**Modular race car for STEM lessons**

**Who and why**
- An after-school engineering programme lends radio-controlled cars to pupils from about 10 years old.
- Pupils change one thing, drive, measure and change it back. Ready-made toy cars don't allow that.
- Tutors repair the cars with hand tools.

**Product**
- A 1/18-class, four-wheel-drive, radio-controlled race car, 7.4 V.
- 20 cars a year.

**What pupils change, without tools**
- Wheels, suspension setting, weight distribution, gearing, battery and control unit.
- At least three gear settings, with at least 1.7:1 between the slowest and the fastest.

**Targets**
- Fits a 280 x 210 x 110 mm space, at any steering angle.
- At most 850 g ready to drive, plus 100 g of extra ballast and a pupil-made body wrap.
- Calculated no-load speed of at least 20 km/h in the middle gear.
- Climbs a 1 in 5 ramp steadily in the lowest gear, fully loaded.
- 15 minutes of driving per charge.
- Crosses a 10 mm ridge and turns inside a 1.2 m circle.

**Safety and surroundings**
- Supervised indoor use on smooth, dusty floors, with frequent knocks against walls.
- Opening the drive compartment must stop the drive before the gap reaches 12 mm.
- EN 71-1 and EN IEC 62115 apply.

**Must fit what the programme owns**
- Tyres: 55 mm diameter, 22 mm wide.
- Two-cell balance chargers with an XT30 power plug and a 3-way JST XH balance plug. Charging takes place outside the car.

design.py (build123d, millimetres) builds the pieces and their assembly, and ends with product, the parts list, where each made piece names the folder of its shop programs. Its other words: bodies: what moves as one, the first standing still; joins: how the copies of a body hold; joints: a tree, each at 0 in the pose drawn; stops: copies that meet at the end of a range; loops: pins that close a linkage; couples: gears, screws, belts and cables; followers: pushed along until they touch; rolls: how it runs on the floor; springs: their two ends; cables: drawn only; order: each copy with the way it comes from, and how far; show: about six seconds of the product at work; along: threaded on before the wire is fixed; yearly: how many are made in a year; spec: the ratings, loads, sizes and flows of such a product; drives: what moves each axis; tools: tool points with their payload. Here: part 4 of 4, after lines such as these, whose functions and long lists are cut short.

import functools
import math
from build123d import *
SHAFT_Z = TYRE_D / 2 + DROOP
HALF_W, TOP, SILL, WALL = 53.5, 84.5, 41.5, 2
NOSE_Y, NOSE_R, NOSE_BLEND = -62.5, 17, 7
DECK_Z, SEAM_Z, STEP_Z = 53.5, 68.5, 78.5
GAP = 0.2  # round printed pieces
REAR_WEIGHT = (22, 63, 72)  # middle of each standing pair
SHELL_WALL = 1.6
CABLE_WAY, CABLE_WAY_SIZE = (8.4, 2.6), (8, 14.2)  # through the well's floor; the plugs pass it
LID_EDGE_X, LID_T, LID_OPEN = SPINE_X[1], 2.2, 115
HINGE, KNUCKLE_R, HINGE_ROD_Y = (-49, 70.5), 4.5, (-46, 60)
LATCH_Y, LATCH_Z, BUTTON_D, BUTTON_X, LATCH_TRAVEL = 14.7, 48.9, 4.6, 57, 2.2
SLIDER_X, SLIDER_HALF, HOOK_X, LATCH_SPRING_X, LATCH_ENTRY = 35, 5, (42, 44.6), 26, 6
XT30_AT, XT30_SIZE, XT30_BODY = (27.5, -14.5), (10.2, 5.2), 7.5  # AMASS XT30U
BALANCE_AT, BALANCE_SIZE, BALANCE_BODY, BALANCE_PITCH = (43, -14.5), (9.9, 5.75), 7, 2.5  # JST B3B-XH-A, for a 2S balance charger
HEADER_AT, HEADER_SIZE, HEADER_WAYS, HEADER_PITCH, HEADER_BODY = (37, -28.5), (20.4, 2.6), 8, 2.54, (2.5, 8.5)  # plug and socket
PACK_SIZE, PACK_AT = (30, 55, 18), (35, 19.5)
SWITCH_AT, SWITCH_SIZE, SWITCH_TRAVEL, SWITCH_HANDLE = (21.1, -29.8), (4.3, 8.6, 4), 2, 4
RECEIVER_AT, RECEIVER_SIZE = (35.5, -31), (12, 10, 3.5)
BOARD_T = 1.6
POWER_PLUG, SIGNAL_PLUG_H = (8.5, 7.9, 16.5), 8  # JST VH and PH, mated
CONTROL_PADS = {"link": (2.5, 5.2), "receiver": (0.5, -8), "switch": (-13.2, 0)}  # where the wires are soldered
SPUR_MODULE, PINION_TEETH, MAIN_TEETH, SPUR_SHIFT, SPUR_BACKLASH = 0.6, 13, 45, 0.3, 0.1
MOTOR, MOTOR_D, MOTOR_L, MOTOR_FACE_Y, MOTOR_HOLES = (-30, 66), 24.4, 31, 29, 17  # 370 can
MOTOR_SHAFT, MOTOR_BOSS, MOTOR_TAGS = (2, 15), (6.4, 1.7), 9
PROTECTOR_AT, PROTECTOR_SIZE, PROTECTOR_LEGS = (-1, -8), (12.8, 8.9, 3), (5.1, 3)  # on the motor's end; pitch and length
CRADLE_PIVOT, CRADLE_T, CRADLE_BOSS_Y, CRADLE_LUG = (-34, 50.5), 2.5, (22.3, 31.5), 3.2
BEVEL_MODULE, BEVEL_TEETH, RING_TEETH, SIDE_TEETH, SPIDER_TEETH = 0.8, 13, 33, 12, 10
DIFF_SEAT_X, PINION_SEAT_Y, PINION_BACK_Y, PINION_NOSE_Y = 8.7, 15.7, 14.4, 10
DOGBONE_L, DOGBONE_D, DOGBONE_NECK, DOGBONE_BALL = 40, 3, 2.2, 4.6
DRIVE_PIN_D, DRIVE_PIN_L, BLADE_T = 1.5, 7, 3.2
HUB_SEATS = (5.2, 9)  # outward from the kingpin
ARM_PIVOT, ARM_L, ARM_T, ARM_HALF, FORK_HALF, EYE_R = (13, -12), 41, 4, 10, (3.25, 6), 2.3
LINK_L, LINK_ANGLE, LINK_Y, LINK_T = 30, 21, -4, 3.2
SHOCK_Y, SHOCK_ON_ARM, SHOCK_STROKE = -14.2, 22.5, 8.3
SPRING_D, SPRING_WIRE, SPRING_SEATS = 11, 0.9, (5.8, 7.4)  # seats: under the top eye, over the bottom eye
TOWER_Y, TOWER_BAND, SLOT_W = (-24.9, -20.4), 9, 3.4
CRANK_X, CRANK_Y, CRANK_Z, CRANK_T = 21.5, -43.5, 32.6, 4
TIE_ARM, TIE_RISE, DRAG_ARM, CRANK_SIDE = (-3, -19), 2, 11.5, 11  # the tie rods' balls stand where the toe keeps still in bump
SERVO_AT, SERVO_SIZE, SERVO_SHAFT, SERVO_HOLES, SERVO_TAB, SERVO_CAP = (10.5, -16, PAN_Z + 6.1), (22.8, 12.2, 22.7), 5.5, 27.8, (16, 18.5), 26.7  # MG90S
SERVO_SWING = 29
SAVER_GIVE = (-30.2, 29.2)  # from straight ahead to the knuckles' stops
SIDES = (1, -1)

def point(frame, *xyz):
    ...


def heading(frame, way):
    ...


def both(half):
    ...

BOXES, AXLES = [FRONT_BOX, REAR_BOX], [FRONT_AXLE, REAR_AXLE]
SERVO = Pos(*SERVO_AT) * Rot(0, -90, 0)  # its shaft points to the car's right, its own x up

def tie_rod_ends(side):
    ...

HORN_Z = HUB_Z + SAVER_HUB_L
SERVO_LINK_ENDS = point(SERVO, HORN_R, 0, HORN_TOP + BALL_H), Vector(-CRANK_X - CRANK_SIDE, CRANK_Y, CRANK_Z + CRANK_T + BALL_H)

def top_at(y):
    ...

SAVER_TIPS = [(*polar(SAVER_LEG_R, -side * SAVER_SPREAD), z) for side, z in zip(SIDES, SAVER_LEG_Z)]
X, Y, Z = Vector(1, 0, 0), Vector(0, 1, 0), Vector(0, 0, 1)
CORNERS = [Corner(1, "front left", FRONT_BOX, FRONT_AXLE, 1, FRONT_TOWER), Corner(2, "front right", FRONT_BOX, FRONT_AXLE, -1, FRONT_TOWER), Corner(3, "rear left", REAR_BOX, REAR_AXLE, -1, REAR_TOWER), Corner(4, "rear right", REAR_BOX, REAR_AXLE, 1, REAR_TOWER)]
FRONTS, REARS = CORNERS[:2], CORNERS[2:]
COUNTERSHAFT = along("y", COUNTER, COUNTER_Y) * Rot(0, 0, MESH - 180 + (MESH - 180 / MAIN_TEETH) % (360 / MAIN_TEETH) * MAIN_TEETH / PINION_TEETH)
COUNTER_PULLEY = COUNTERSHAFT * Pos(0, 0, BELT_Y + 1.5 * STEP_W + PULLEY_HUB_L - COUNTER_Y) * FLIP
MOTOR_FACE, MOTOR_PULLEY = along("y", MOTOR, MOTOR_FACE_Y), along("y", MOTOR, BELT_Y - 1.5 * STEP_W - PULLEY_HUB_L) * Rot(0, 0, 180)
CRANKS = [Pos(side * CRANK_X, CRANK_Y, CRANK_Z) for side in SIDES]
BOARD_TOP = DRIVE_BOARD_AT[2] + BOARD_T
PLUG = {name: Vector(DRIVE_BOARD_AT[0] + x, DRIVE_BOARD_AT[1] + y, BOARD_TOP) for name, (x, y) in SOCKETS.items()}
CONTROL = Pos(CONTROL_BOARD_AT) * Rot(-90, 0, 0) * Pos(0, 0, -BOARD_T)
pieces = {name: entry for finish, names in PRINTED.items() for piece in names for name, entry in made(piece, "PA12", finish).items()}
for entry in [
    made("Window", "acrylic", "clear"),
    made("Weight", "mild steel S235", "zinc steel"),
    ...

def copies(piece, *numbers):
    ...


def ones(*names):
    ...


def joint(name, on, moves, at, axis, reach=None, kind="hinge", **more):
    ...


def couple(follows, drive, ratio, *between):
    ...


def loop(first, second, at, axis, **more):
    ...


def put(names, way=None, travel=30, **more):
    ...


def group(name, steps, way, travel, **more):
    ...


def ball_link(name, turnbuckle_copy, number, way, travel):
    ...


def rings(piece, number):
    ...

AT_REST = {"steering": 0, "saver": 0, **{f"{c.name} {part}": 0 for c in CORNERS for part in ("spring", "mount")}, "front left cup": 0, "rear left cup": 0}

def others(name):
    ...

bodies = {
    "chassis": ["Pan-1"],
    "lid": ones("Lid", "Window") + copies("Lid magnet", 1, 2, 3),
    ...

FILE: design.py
joints = [
    joint("lid", "chassis", "lid", (HINGE[0], 0, HINGE[1]), -Y, (0, LID_OPEN)),  # two pairs of magnets at its free edge hold it shut with 6 N
    joint("cradle", "chassis", "cradle", (CRADLE_PIVOT[0], sum(CRADLE_BOSS_Y) / 2, CRADLE_PIVOT[1]), Y, (-1, 10)),
    joint("motor", "cradle", "rotor", MOTOR_FACE.position, Y, after=AT_REST),
    joint("countershaft", "chassis", "countershaft", COUNTERSHAFT.position, Y),
    joint("centre shaft", "chassis", "centre shaft", (0, 0, SHAFT_Z), Y),
    joint("steering", "chassis", "servo hub", point(SERVO, 0, 0, SERVO_CAP), X, both(SERVO_SWING), after=others("steering")),
    joint("saver", "servo hub", "servo horn", point(SERVO, 0, 0, HORN_Z + 1), X, SAVER_GIVE, after=others("saver")),
    joint("servo link", "servo horn", "servo link", SERVO_LINK_ENDS[0], -X, None, "ball"),
    joint("servo bellcrank", "chassis", "servo bellcrank", CRANKS[1].position, Z),
    joint("idler bellcrank", "chassis", "idler bellcrank", CRANKS[0].position, Z),
    joint("drag link", "servo bellcrank", "drag link", point(CRANKS[1], 0, -DRAG_ARM, CRANK_T + 2), Z),
    joint("latch", "chassis", "latch", (HALF_W, LATCH_Y, LATCH_Z), -X, (0, LATCH_TRAVEL), "slide"),
    joint("battery", "chassis", "battery", (*PACK_AT, DECK_Z), Z, (0, 35), "slide", comes_out=True, after={"latch": LATCH_TRAVEL}, holds_by=ones("Latch button", "Battery tray")),
    joint("controller", "chassis", "controller", (*HEADER_AT, DECK_Z), Z, (0, 35), "slide", comes_out=True),  # two pairs of magnets hold it with 7 N
    joint("switch", "controller", "switch", (*SWITCH_AT, STEP_Z), Y, (0, SWITCH_TRAVEL), "slide"),
    joint("front cover", "chassis", "front cover", (0, NOSE_Y, top_at(NOSE_Y)), Z, (0, 20), "slide", loose=True),  # two pairs of magnets hold each cover
    joint("rear cover", "chassis", "rear cover", (0, REAR_WEIGHT[1], TOP), Z, (0, 20), "slide", loose=True),
]
loops = [
    loop("servo link", "servo bellcrank", SERVO_LINK_ENDS[1], Z, type="ball"),
    loop("drag link", "idler bellcrank", point(CRANKS[0], 0, -DRAG_ARM, CRANK_T + 2), Z),
]
couples = [
    {"follows": "countershaft", "drive": "motor", "between": ["Counter pulley-1", "Motor pulley-1"], "belt": "Belt-1"},
    couple("centre shaft", "countershaft", -PINION_TEETH / MAIN_TEETH, "Main gear-1", "Countershaft-1"),
]
stops = [
    {"joint": "lid", "at": 0, "between": ["Lid-1", "Body-1"]},
    {"joint": "lid", "at": LID_OPEN, "between": ["Lid-1", "Body-1"]},
    *[{"joint": "saver", "at": at, "between": [f"Knuckle-{c.n}", c.carrier]} for at, c in zip(SAVER_GIVE, FRONTS)],
    {"joint": "latch", "at": 0, "between": ["Latch button-1", "Body-1"]},
    {"joint": "latch", "at": LATCH_TRAVEL, "between": ["Latch button-1", "Latch keeper-1"]},
]
springs = [
    {"copy": "Latch spring-1", "from": ["chassis", [LATCH_SPRING_X, LATCH_Y, LATCH_Z]], "to": ["latch", [SLIDER_X, LATCH_Y, LATCH_Z]]},
    {"copy": "Saver spring-1", "from": ["servo hub", list(point(SERVO, *SAVER_TIPS[0]))], "to": ["servo horn", list(point(SERVO, *SAVER_TIPS[1]))], "window": True},
]
joins = [
    ["Window-1", "Lid-1", "glue"],
    ["Hinge rod-1", "Body-1", "glue"],
    ["Cradle pin-1", "Body-1", "press"],
    ["Gear pin-1", "Centre shaft-1", "press"],
    ["Bevel pinion-2", "Centre shaft-1", "glue"],  # the front pinion slides on its flat, and so takes up the pan's length
    ["Motor protector-1", "Motor can-1", "glue"],
    ["Pinion bearing outer-1", "Counter bracket-1", "press"],
    ["Pinion bearing inner-1", "Countershaft-1", "press"],
    ["Shaft bearing outer-3", "Counter bracket-1", "press"],
    ["Shaft bearing inner-3", "Countershaft-1", "press"],
    *[[name, "Body-1", "glue"] for name in ones("Battery plug", "Controller socket") + copies("Body magnet", 1, 2, 3, 4) + copies("Catch magnet", 1, 2, 3, 4)],
    *[[name, "Lid-1", "glue"] for name in copies("Lid magnet", 1, 2, 3)],
    *[[name, "Battery tray-1", "glue"] for name in ones("Battery cap", "Battery pack", "Battery socket", "Balance socket")],
    *[[name, "Controller tray-1", "glue"] for name in ones("Controller cap", "Controller plug") + copies("Controller magnet", 1, 2)],
    *[[name, "Controller cap-1", "glue"] for name in ones("Receiver", "Switch case")],
    *[[f"Cover magnet-{n}", "Front cover-1" if n < 3 else "Rear cover-1", "glue"] for n in (1, 2, 3, 4)],
    *[[name, "Drive board-1", "solder"] for name in ones("Servo plug", "Link plug") + copies("Power plug", 1, 2)],  # only each header is soldered, and its plug pulls off
    *[[name, "Body-1", "rests"] for name in copies("Weight", 1, 3, 4, 5, 6)],
    ["Weight-2", "Weight-1", "rests"],
    *[[f"Rod end-{k}", f"Ball stud-{n}", "snap"] for k, n in enumerate((1, 3, 2, 4, 6, 5), 1)],
]

# Differentials. Each split joint is the turn of the left half shaft against the case.
diff_groups = []
for k, (end, box, (left, right)) in enumerate(zip(("front", "rear"), BOXES, (FRONTS, REARS)), 1):
    diff, spiders, ring_side = f"{end} diff", copies("Spider gear", 2 * k - 1, 2 * k), heading(box, (1, 0, 0))
    deep, near = sorted((left, right), key=lambda c: c.side)
    bodies[diff] = copies("Diff case", k) + copies("Ring gear", k) + copies("Cross pin", k) + copies("Diff screw", 2 * k - 1, 2 * k) + copies("Diff bearing inner", left.n, right.n)
    joints.append(joint(diff, "chassis", diff, box.position, X))
    couples.append(couple(diff, "centre shaft", -BEVEL_TEETH / RING_TEETH, f"Ring gear-{k}", f"Bevel pinion-{k}"))
    for c in (left, right):
        bodies[f"{c.name} cup"] = c.one("Side gear", "Drive cup")
        joints.append(joint(f"{c.name} cup", diff, f"{c.name} cup", point(c.cup, 0, 0, DIFF_SEAT_X), X, **({"after": others(f"{c.name} cup")} if c is left else {})))
        joins += [[*c.one("Drive cup", "Side gear"), "glue"], [f"Diff bearing inner-{c.n}", f"Ring gear-{k}" if c is near else f"Diff case-{k}", "press"]]
    for name, side, gear in zip(("upper", "lower"), SIDES, spiders):
        bodies[f"{end} {name} spider"] = [gear]
        joints.append(joint(f"{end} {name} spider", diff, f"{end} {name} spider", point(box, 0, 0, side * 5), Z * side))
        couples.append(couple(f"{end} {name} spider", f"{left.name} cup", -SIDE_TEETH / SPIDER_TEETH, gear, f"Side gear-{left.n}"))
    couples.append(couple(f"{right.name} cup", f"{end} upper spider", SPIDER_TEETH / SIDE_TEETH, f"Side gear-{right.n}", spiders[0]))
    joins.append([f"Cross pin-{k}", f"Diff case-{k}", "press"])
    diff_groups += group(diff, [
        put(f"Diff case-{k}"),
        put(deep.one("Side gear"), ring_side),
        put(deep.one("Drive cup"), -ring_side),
        put(spiders, ring_side),
        put(f"Cross pin-{k}", Z),
        *group(f"{end} ring", [put(f"Ring gear-{k}"), put(near.one("Side gear"), -ring_side), put(near.one("Drive cup"), ring_side)], ring_side, 30),
        put(copies("Diff screw", 2 * k - 1, 2 * k), ring_side),
        *[put(rings("Diff", c.n), c.out) for c in (left, right)],
    ], -heading(box, (0, 1, 0)), 30)

# Wheel stations
hub_steps, shock_steps, wheel_steps = [], [], []
for c in CORNERS:
    arm, hub, wheel, bone, mount, shock, foot, link, knob = (f"{c.name} {part}" for part in ("arm", "hub", "wheel", "dogbone", "mount", "shock", "rod", "link", "knob"))
    inner, outer, cross = f"{c.name} inner blade", f"{c.name} outer blade", heading(c.dogbone, (0, 1, 0))
    barrel, housing = (f"{c.name} knuckle", f"Knuckle-{c.n}") if c.front else (hub, c.carrier)
    tower_copy, lift, stroke, sense = f"{c.end} tower-1", c.pin * -c.side, heading(c.foot, (0, 0, 1)), c.pin * c.side
    bodies.update({
        arm: c.one("Lower arm", "Hub pin", "Shock screw"),
        hub: [c.carrier, c.two("Link screw")[1]] + (c.two("Kingpin") if c.front else c.two("Wheel bearing outer")),
        link: c.one("Upper link"),
        wheel: c.one("Axle", "Axle pin", "Wheel hex", "Rim", "Tyre", "Tyre foam", "Wheel knob", "Wheel nut") + c.two("Wheel bearing inner"),  # the knob unscrews for a change of wheels
        inner: c.two("Drive blade")[:1],
        bone: c.one("Dogbone") + c.two("Dogbone pin"),
        outer: c.two("Drive blade")[1:],
        mount: c.one("Shock spacer", "Shock bush", "Shock stud"),
        knob: c.one("Shock knob", "Knob insert"),
        shock: c.one("Shock cap") + [c.cylinder],
        foot: c.one("Shock foot", "Foot insert", "Shock rod", "Bump ring"),
    })
    first, last = (angle - c.tower["stud"] for angle in c.tower["ends"])
    joints += [
        joint(arm, "chassis", arm, c.arm.position, lift),
        joint(hub, arm, hub, point(c.arm, ARM_L, 0, 0), lift),
        joint(link, "chassis", link, c.link.position, lift),
        joint(mount, "chassis", mount, point(c.axle, c.side * c.tower["centre"][0], sum(TOWER_Y) / 2, c.tower["centre"][1]), sense, (first, last), holds_by=[*c.one("Shock knob"), tower_copy], after={**others(mount), knob: 360}, lifted=True),  # no pin: the stud slides in the tower's arched slot
        joint(knob, mount, knob, c.knob.position, -c.pin, (0, 15 * 360), "screw", pitch=0.5, comes_out=True),
        joint(shock, mount, shock, c.cap.position, lift),
        joint(f"{c.name} spring", shock, foot, c.foot.position, stroke, (0, SHOCK_STROKE), "slide", after=others(f"{c.name} spring")),
    ]
    if c.front:
        crank, tie = ("idler bellcrank", "servo bellcrank")[c.n - 1], f"{c.name} tie rod"
        bodies.update({barrel: [housing, f"Ball stud-{c.n + 2}"] + c.two("Wheel bearing outer"), tie: c.one("Tie rod") + c.two("Rod end")})
        joints += [joint(f"{c.name} kingpin", hub, barrel, c.hub.position, c.up), joint(tie, crank, tie, tie_rod_ends(c.side)[0], Z, None, "ball")]
        loops.append(loop(tie, barrel, tie_rod_ends(c.side)[1], c.up, type="ball"))
        joins += [[pin, c.carrier, "press"] for pin in c.two("Kingpin")]
    joints += [
        joint(wheel, barrel, wheel, point(c.wheel, 0, 0, HUB_SEATS[1]), X),
        joint(inner, f"{c.name} cup", inner, c.blades[0].position, c.out, None, "turn-slide", about=list(Z)),
        joint(bone, inner, bone, c.blades[0].position, cross),
        joint(outer, wheel, outer, c.blades[1].position, Z),  # it can slide too; the inner blade takes all the plunge
    ]
    loops += [
        loop(link, hub, point(c.link, LINK_L, 0, 0), c.pin),
        loop(foot, arm, c.foot.position, c.pin),
        *[loop(bone, outer, point(c.dogbone, 0, side * (DRIVE_PIN_L - 1) / 2, DOGBONE_L), cross) for side in SIDES],  # both ends of the dogbone's pin
    ]
    stops += [{"joint": f"{c.name} spring", "at": at, "between": [f"{piece}-{c.n}", c.cylinder]} for at, piece in ((0, "Shock rod"), (SHOCK_STROKE, "Bump ring"))]
    stops += [{"joint": mount, "at": at, "between": [*c.one("Shock stud"), tower_copy]} for at in (first, last)]
    springs.append({"copy": c.spring, "from": [foot, list(point(c.foot, 0, 0, SPRING_SEATS[1]))], "to": [shock, list(point(c.cap, 0, 0, -SPRING_SEATS[0]))]})
    joins += [
        [*c.one("Arm pin"), "Pan-1", "press"],
        [*c.one("Hub pin", "Lower arm"), "press"],
        [*c.one("Axle pin", "Axle"), "press"],
        [*c.one("Tyre", "Rim"), "glue"],
        [*c.one("Wheel nut", "Wheel knob"), "glue"],
        *[[*c.one(f"{piece} insert", f"Shock {piece.lower()}"), "press"] for piece in ("Knob", "Foot")],  # knurled, and melted in hot
        [*c.one("Shock stud", "Shock spacer"), "glue"],
        [c.cylinder, *c.one("Shock cap"), "glue"],
        *[[pin, *c.one("Dogbone"), "press"] for pin in c.two("Dogbone pin")],
        *[[ring, housing, "press"] for ring in c.two("Wheel bearing outer")],
    ]
    hub_steps += [
        put(c.one("Lower arm"), heading(c.arm, (1, 0, 0)) + c.up * 0.4),
        put(c.one("Arm pin"), -c.pin, 35),
        *group(bone, [put(c.one("Dogbone")), *[put(name, heading(place, (0, 0, 1)), 10) for name, place in zip(c.two("Drive blade"), c.blades)], put(c.two("Dogbone pin"), cross, 10)], c.out, 50),
        *group(hub, [
            put(housing),
            put(rings("Wheel", 2 * c.n - 1), -c.out, 15),
            put(rings("Wheel", 2 * c.n), c.out, 15),
            put(c.one("Axle"), -c.out, 40),
            put(c.one("Axle pin"), Z, 20),
            put(c.one("Wheel hex"), c.out, 20),
            *([put(f"Ball stud-{c.n + 2}", c.up, 15), put(c.carrier, -c.out, 25), put(c.two("Kingpin")[0], c.up, 15), put(c.two("Kingpin")[1], -c.up, 15)] if c.front else []),
        ], None, 0, path=[list(c.out * 5.8), list(c.pin * -2.5), list(c.out * 35)]),
        put(c.one("Hub pin"), -c.pin, 20),
        put(c.one("Upper link"), -c.pin, 30),
        put(c.two("Link screw"), -c.pin, 30),
        *(ball_link(tie, f"Tie rod-{c.n}", c.n, Z, 25) if c.front else []),
    ]
    shock_steps += [
        *group(shock, [
            put(c.one("Shock rod")),
            put(c.cylinder, -stroke, 35),
            put(c.one("Bump ring"), -stroke, 10),
            *group(foot, [put(c.one("Shock foot")), put(c.one("Foot insert"), stroke, 20)], -stroke, 25),
            put(c.spring, stroke, 40),
            put(c.one("Shock cap"), stroke, 15),
            put(c.one("Shock bush"), -c.pin, 15),
            put(c.one("Shock spacer"), -c.pin, 15),
        ], c.out, 45),
        put(c.one("Shock stud"), c.pin, 25),
        put(c.one("Shock screw"), -c.pin, 30),
    ]
    wheel_steps += [
        *group(knob, [put(c.one("Shock knob")), put(c.one("Knob insert"), c.pin, 10)], -c.pin, 20),
        *group(wheel, [put(c.one("Tyre")), put(c.one("Tyre foam"), c.out, 25), put(c.one("Rim"), c.out, 30)], c.out, 35),
        *group(f"{c.name} wheel knob", [put(c.one("Wheel knob")), put(c.one("Wheel nut"), -c.out, 10)], c.out, 20),
    ]

tower_steps = []
for k, c in enumerate(CORNERS[::2], 1):
    tower_steps += [put(f"Tower bracket-{k}", -c.pin), put(copies("Bracket screw", 2 * k - 1, 2 * k), -c.pin), put(f"{c.end} tower-1", None, path=[list(c.up * 7), list(c.pin * -30)]), put(copies("Tower screw", 2 * k - 1, 2 * k) + copies("Long tower screw", 2 * k - 1, 2 * k), -c.pin)]

order = [
    put("Pan-1"),
    put(copies("Gearbox base", 1, 2), Z),
    put(copies("Foot screw", *range(1, 7)), -Z),
    *group("servo", [
        put(ones("Servo case", "Servo output")),
        put("Saver hub-1", -X, 15),
        put("Saver spring-1", -X, 15),
        *group("horn", [put("Saver horn-1"), put("Ball stud-6", -X)], -X, 15),
        put("Saver screw-1", -X),
    ], Z, 30),
    put(copies("Servo screw", 1, 2), -X, 40),
    put(copies("Post", 1, 2), Z),
    put(copies("Post foot screw", 1, 2), -Z),
    put(ones("Idler bellcrank", "Servo bellcrank"), Z),
    put(copies("Ball stud", 1, 2, 5), Z),
    put("Drag link-1", Z),
    put(copies("Drag screw", 1, 2), Z),
    *ball_link("servo link", "Servo link-1", 3, Z - X, 20),
    *group("drivetrain", [
        put("Centre shaft-1"),
        put("Main gear-1", Y, 65),
        put("Gear pin-1", Z),
        put(rings("Shaft", 1), -Y),
        put(rings("Shaft", 2), Y),
        put("Bevel pinion-1", -Y),
        put("Bevel pinion-2", Y),
        *diff_groups,
    ], Z, 40),
    put(ones("Front gearbox lid", "Rear gearbox lid"), Z),
    put(copies("Gearbox screw", *range(1, 7)), Z),
    *hub_steps,
    put("Upper deck-1", Z),
    put(copies("Deck screw", 1, 2) + copies("Post screw", 1, 2), Z),
    put("Bumper-1", -FRONTS[0].pin),
    put(copies("Bumper screw", 1, 2), -FRONTS[0].up),
    *tower_steps,
    *shock_steps,
    *group("upper assembly", [
        put("Body-1"),
        put(copies("Body magnet", 1, 2, 3, 4) + copies("Catch magnet", 1, 2, 3, 4) + ones("Battery plug", "Controller socket"), Z, 45),
        put("Latch button-1", None, path=[[GAP - LATCH_ENTRY, 0, 0], [0, 0, -20]]),
        put("Latch spring-1", -Z),
        put("Latch keeper-1", -Z),
        put(copies("Keeper screw", 1, 2), -Z),
        *group("countershaft", [put("Counter bracket-1"), put(rings("Shaft", 3), Y), put("Countershaft-1", -Y, 45), put(rings("Pinion", 1), -Y), put("Counter pulley-1", Y), put("Set screw-2", heading(COUNTER_PULLEY, (1, 0, 0)))], Z, 45),
        put(copies("Counter screw", 1, 2, 3, 4), Z, 45),
        *group("motor", [put("Cradle-1"), put(ones("Motor can", "Motor shaft"), -Y), put("Motor protector-1", -Y), put(copies("Motor screw", 1, 2), Y), put("Motor pulley-1", Y), put("Set screw-1", heading(MOTOR_PULLEY, (1, 0, 0)))], Z, 45),
        put("Cradle pin-1", Y, 65),
        put("Belt-1", in_place="wound"),
        *group("drive board", [put("Drive board-1"), put(ones("Servo plug", "Link plug") + copies("Power plug", 1, 2), Z)], Z, 40),
        put(copies("Board screw", 1, 2, 3, 4), Z, 40),
        *group("lid", [put("Lid-1"), put(["Window-1", *copies("Lid magnet", 1, 2, 3)], -Z)], Z, 30),
        put("Hinge rod-1", Y, 120),
    ], Z, 45),
    put(copies("Body screw", 1, 2, 3, 4), -Z),
    *[put(name, Z) for name in copies("Weight", *range(1, 7))],
    *group("front cover", [put("Front cover-1"), put(copies("Cover magnet", 1, 2), -Z)], Z, 25),
    *group("rear cover", [put("Rear cover-1"), put(copies("Cover magnet", 3, 4), -Z)], Z, 25),
    *group("controller", [
        put("Controller tray-1"),
        put(["Controller plug-1", *copies("Controller magnet", 1, 2)], -Z),
        put("Control board-1", Z),
        *group("controller cap", [put("Controller cap-1"), put("Receiver-1", -Z), put(ones("Switch case", "Switch knob"), -Z)], Z, 25),
    ], Z, 45),
    *group("battery", [put("Battery tray-1"), put(ones("Battery socket", "Balance socket"), -Z), put("Battery pack-1", Z), put("Battery cap-1", Z)], Z, 45, aside={"Latch button-1": [-LATCH_TRAVEL, 0, 0]}),
    *wheel_steps,
]


def lead(d, colour, body, *stations):
    """A cable through (point, direction) on one body, or (point, direction, body)."""
    return {"d": d, "finish": f"{colour} rubber", "through": [[other[0] if other else body, list(at), list(way)] for at, way, *other in stations]}


# Rails: 7.4 V, 10 A peak, from the pack through the XT30 pair and fuse F1 to the drive board's bridge.
#        7.4 V, 1 A, switched: the slide switch pulls the gate of Q1, behind which lie the gate drivers, fuse F2, the link and both regulators.
#        5 V, 1 A, from the drive board's step-down converter: servo, lid sensor, current amplifier and the bridge's enable. Switching off cuts servo and bridge.
#        3.3 V, 0.1 A, from the control board's regulator: processor, yaw gyro and receiver.
# Motor: bridge of four 30 A MOSFETs, each gate on its own driver, 20 AWG pair, through the PTC on the motor's end. A shunt reports the current to the processor, which stops a stall.
# Lid: a Hall switch on the drive board sees the south pole of the magnet in the lid's post; it disables the bridge before the lid is open by a finger's width.
# Servo: processor's pulse output, three wires. Receiver: serial input, three wires.
# Charging: out of the car, by a 2S balance charger on the XT30 and the XH socket. The pack's protection board reads the thermistor, and cuts off when hot.
POWER_WIRE, WIRE, PLUG_TOP, SMALL_PLUG_TOP = 1.7, 0.9, BOARD_TOP + POWER_PLUG[2], BOARD_TOP + SIGNAL_PLUG_H
PROTECTOR_ENDS = [point(MOTOR_FACE, PROTECTOR_AT[0] + PROTECTOR_SIZE[0] / 2 + PROTECTOR_LEGS[1], PROTECTOR_AT[1] - side * PROTECTOR_LEGS[0] / 2, -MOTOR_L - PROTECTOR_SIZE[2] / 2) for side in SIDES]
MOTOR_ENDS = {1: (PROTECTOR_ENDS[0], Y), -1: (point(MOTOR_FACE, -MOTOR_TAGS, 0, -MOTOR_L - 3), Y - Z)}
cables = [lead(0.6, "red", "cradle", (PROTECTOR_ENDS[1], -Z), (point(MOTOR_FACE, MOTOR_TAGS, 0, -MOTOR_L - PROTECTOR_SIZE[2] / 2), -Z))]

for side, pole, colour in zip(SIDES, ("black", "red"), ("red", "black")):  # the XT30's bevelled end is minus; pin 1 of the board's battery socket is plus
    cup_x, way_x, way_y = XT30_AT[0] + side * 2.5, CABLE_WAY[0] - 1.4 + side, CABLE_WAY[1] - 2 + side
    cables += [
        lead(POWER_WIRE, pole, "battery", ((cup_x, XT30_AT[1], DECK_Z + XT30_BODY + 2), Z), ((cup_x, PACK_AT[1] - PACK_SIZE[1] / 2, DECK_Z + 16), Y)),
        lead(POWER_WIRE, pole, "chassis", ((cup_x, XT30_AT[1], DECK_Z - XT30_BODY - 2), -Z), ((cup_x - 3, XT30_AT[1] + 5, 38), Y - X), ((way_x + 8, way_y, 39.5), -X + Z * 0.3), ((way_x, way_y, 44.5), Z), ((way_x, way_y, 68), Z), ((PLUG["battery"].X + 2 * side, -14, PLUG_TOP + 6.5), -Y), ((PLUG["battery"].X + 2 * side, PLUG["battery"].Y, PLUG_TOP), -Z)),
        lead(POWER_WIRE, colour, "chassis", ((PLUG["motor"].X, PLUG["motor"].Y - 2 * side, PLUG_TOP), Z), ((PLUG["motor"].X + 4 + 3 * side, PLUG["motor"].Y + 2 - 3 * side, PLUG_TOP + 6.5), X * (1 + side) + Y), (*MOTOR_ENDS[side], "cradle")),
    ]
for k, colour in enumerate(("orange", "yellow", "green", "white", "grey", "blue", "red", "black")):  # the link, from the controller's socket to the drive board, and inside the controller
    step = k - (HEADER_WAYS - 1) / 2
    pin, way = HEADER_AT[0] + step * HEADER_PITCH, (CABLE_WAY[0] + 1.2 + k // 4, CABLE_WAY[1] - 5.6 + k % 4)
    cables += [
        lead(WIRE, colour, "chassis", ((pin, HEADER_AT[1], DECK_Z - HEADER_BODY[1] - 2), -Z), ((29 + step, -25 + step / 2, 38), Y - X), ((16 + step / 2, -7 + step, 41), Y * 0.6 - X), ((*way, 45), Z), ((*way, 62), Z), ((-2 + step, -12 - step, 71), -X - Y), ((PLUG["link"].X + 2 * step, -30, 70.5), -Y), ((PLUG["link"].X + 2 * step, PLUG["link"].Y, SMALL_PLUG_TOP), -Z)),
        lead(WIRE, colour, "controller", ((pin, HEADER_AT[1], DECK_Z + HEADER_BODY[0] + 2), Z), (point(CONTROL, CONTROL_PADS["link"][0] + 2 * (k // 2) - 3, CONTROL_PADS["link"][1] + 2 * (k % 2) - 1, BOARD_T), -Y)),
    ]
for step, colour in zip((-1, 0, 1), ("black", "blue", "red")):  # the balance lead
    x = BALANCE_AT[0] + step * BALANCE_PITCH
    cables.append(lead(WIRE, colour, "battery", ((x, BALANCE_AT[1], DECK_Z + BALANCE_BODY + 3), Z), ((x, PACK_AT[1] - PACK_SIZE[1] / 2, DECK_Z + 16), Y)))
for step, colour in zip((-1, 0, 1), ("brown", "red", "orange")):  # servo and receiver
    way = CABLE_WAY[0] + 1 + step, CABLE_WAY[1] + 1.4
    cables += [
        lead(WIRE, colour, "chassis", (point(SERVO, step - 1.5, SERVO_SHAFT + SERVO_SIZE[0] / 2, 3), Y), ((way[0], 6, 37), Z), ((*way, 45), Z), ((*way, 62), Z), ((-3 + step, -3 - step, 73), -X - Y), ((-28 + step, -30 - step, 71), -X - Y), ((PLUG["servo"].X + 2 * step, PLUG["servo"].Y, SMALL_PLUG_TOP), -Z)),
        lead(WIRE, colour, "controller", ((RECEIVER_AT[0] + 2 * step, RECEIVER_AT[1], TOP - SHELL_WALL - RECEIVER_SIZE[2]), -Z), (point(CONTROL, CONTROL_PADS["receiver"][0] + 2 * step, CONTROL_PADS["receiver"][1], BOARD_T), -Y)),
    ]
cables += [lead(WIRE, "red", "controller", ((SWITCH_AT[0], SWITCH_AT[1] + 1 - side, STEP_Z - SHELL_WALL - SWITCH_SIZE[2] - 2.5), -Z), (point(CONTROL, CONTROL_PADS["switch"][0], CONTROL_PADS["switch"][1] - side, BOARD_T), -Y)) for side in SIDES]


def drive(motor, seconds, steering=0, bump=()):
    """The castor lowers a steered wheel, and the front springs take that up."""
    springs = {f"{c.name} spring": 1.2 for c in FRONTS if steering} | {f"{c.name} spring": SHOCK_STROKE for c in bump}
    return {"move": {**AT_REST, "motor": motor, "steering": steering, **springs}, "seconds": seconds, "steady": True}


product = {
    "name": "Modular STEM car",
    "yearly": 20,
    "pieces": pieces,
    "bodies": bodies,
    "joins": joins,
    "joints": joints,
    "stops": stops,
    "loops": loops,
    "couples": couples,
    "followers": [{"joint": "cradle", "between": ["Cradle-1", "Lid-1"], "toward": 1}],  # the belt, not a spring, draws the cradle against the cam, and so holds the lid shut past dead centre
    "springs": springs,
    "rolls": {"along": [0, -1, 0], "wheels": [["rear left wheel", "Tyre-3"]], "driven_by": "rear left wheel"},
    "drives": [
        {"joint": "motor", "by": ["Motor can-1", "Motor shaft-1"], "rated": 0.008, "peak": 0.03, "speed": 132000, "brake": False},
        {"joint": "steering", "by": ["Servo case-1", "Servo output-1"], "rated": 0.07, "peak": 0.2, "speed": 500, "brake": False},
    ],
    "tools": [{"on": "Body-1", "at": [0, 0, TOP], "payload_kg": 0.1}],
    "cables": cables,
    "spec": {"grams": 670, "volts": 7.4},
    "order": order,
    "show": [
        drive(2500, 1),
        drive(4000, 0.7, steering=SERVO_SWING),
        drive(6000, 0.9, steering=-SERVO_SWING),
        drive(7500, 0.7, bump=FRONTS),
        drive(8500, 0.5, bump=REARS),
        drive(9500, 0.5),
        {"move": {**AT_REST, "lid": LID_OPEN}, "seconds": 1},
        {"move": {**AT_REST, "lid": 0}, "seconds": 0.8},
    ],
}
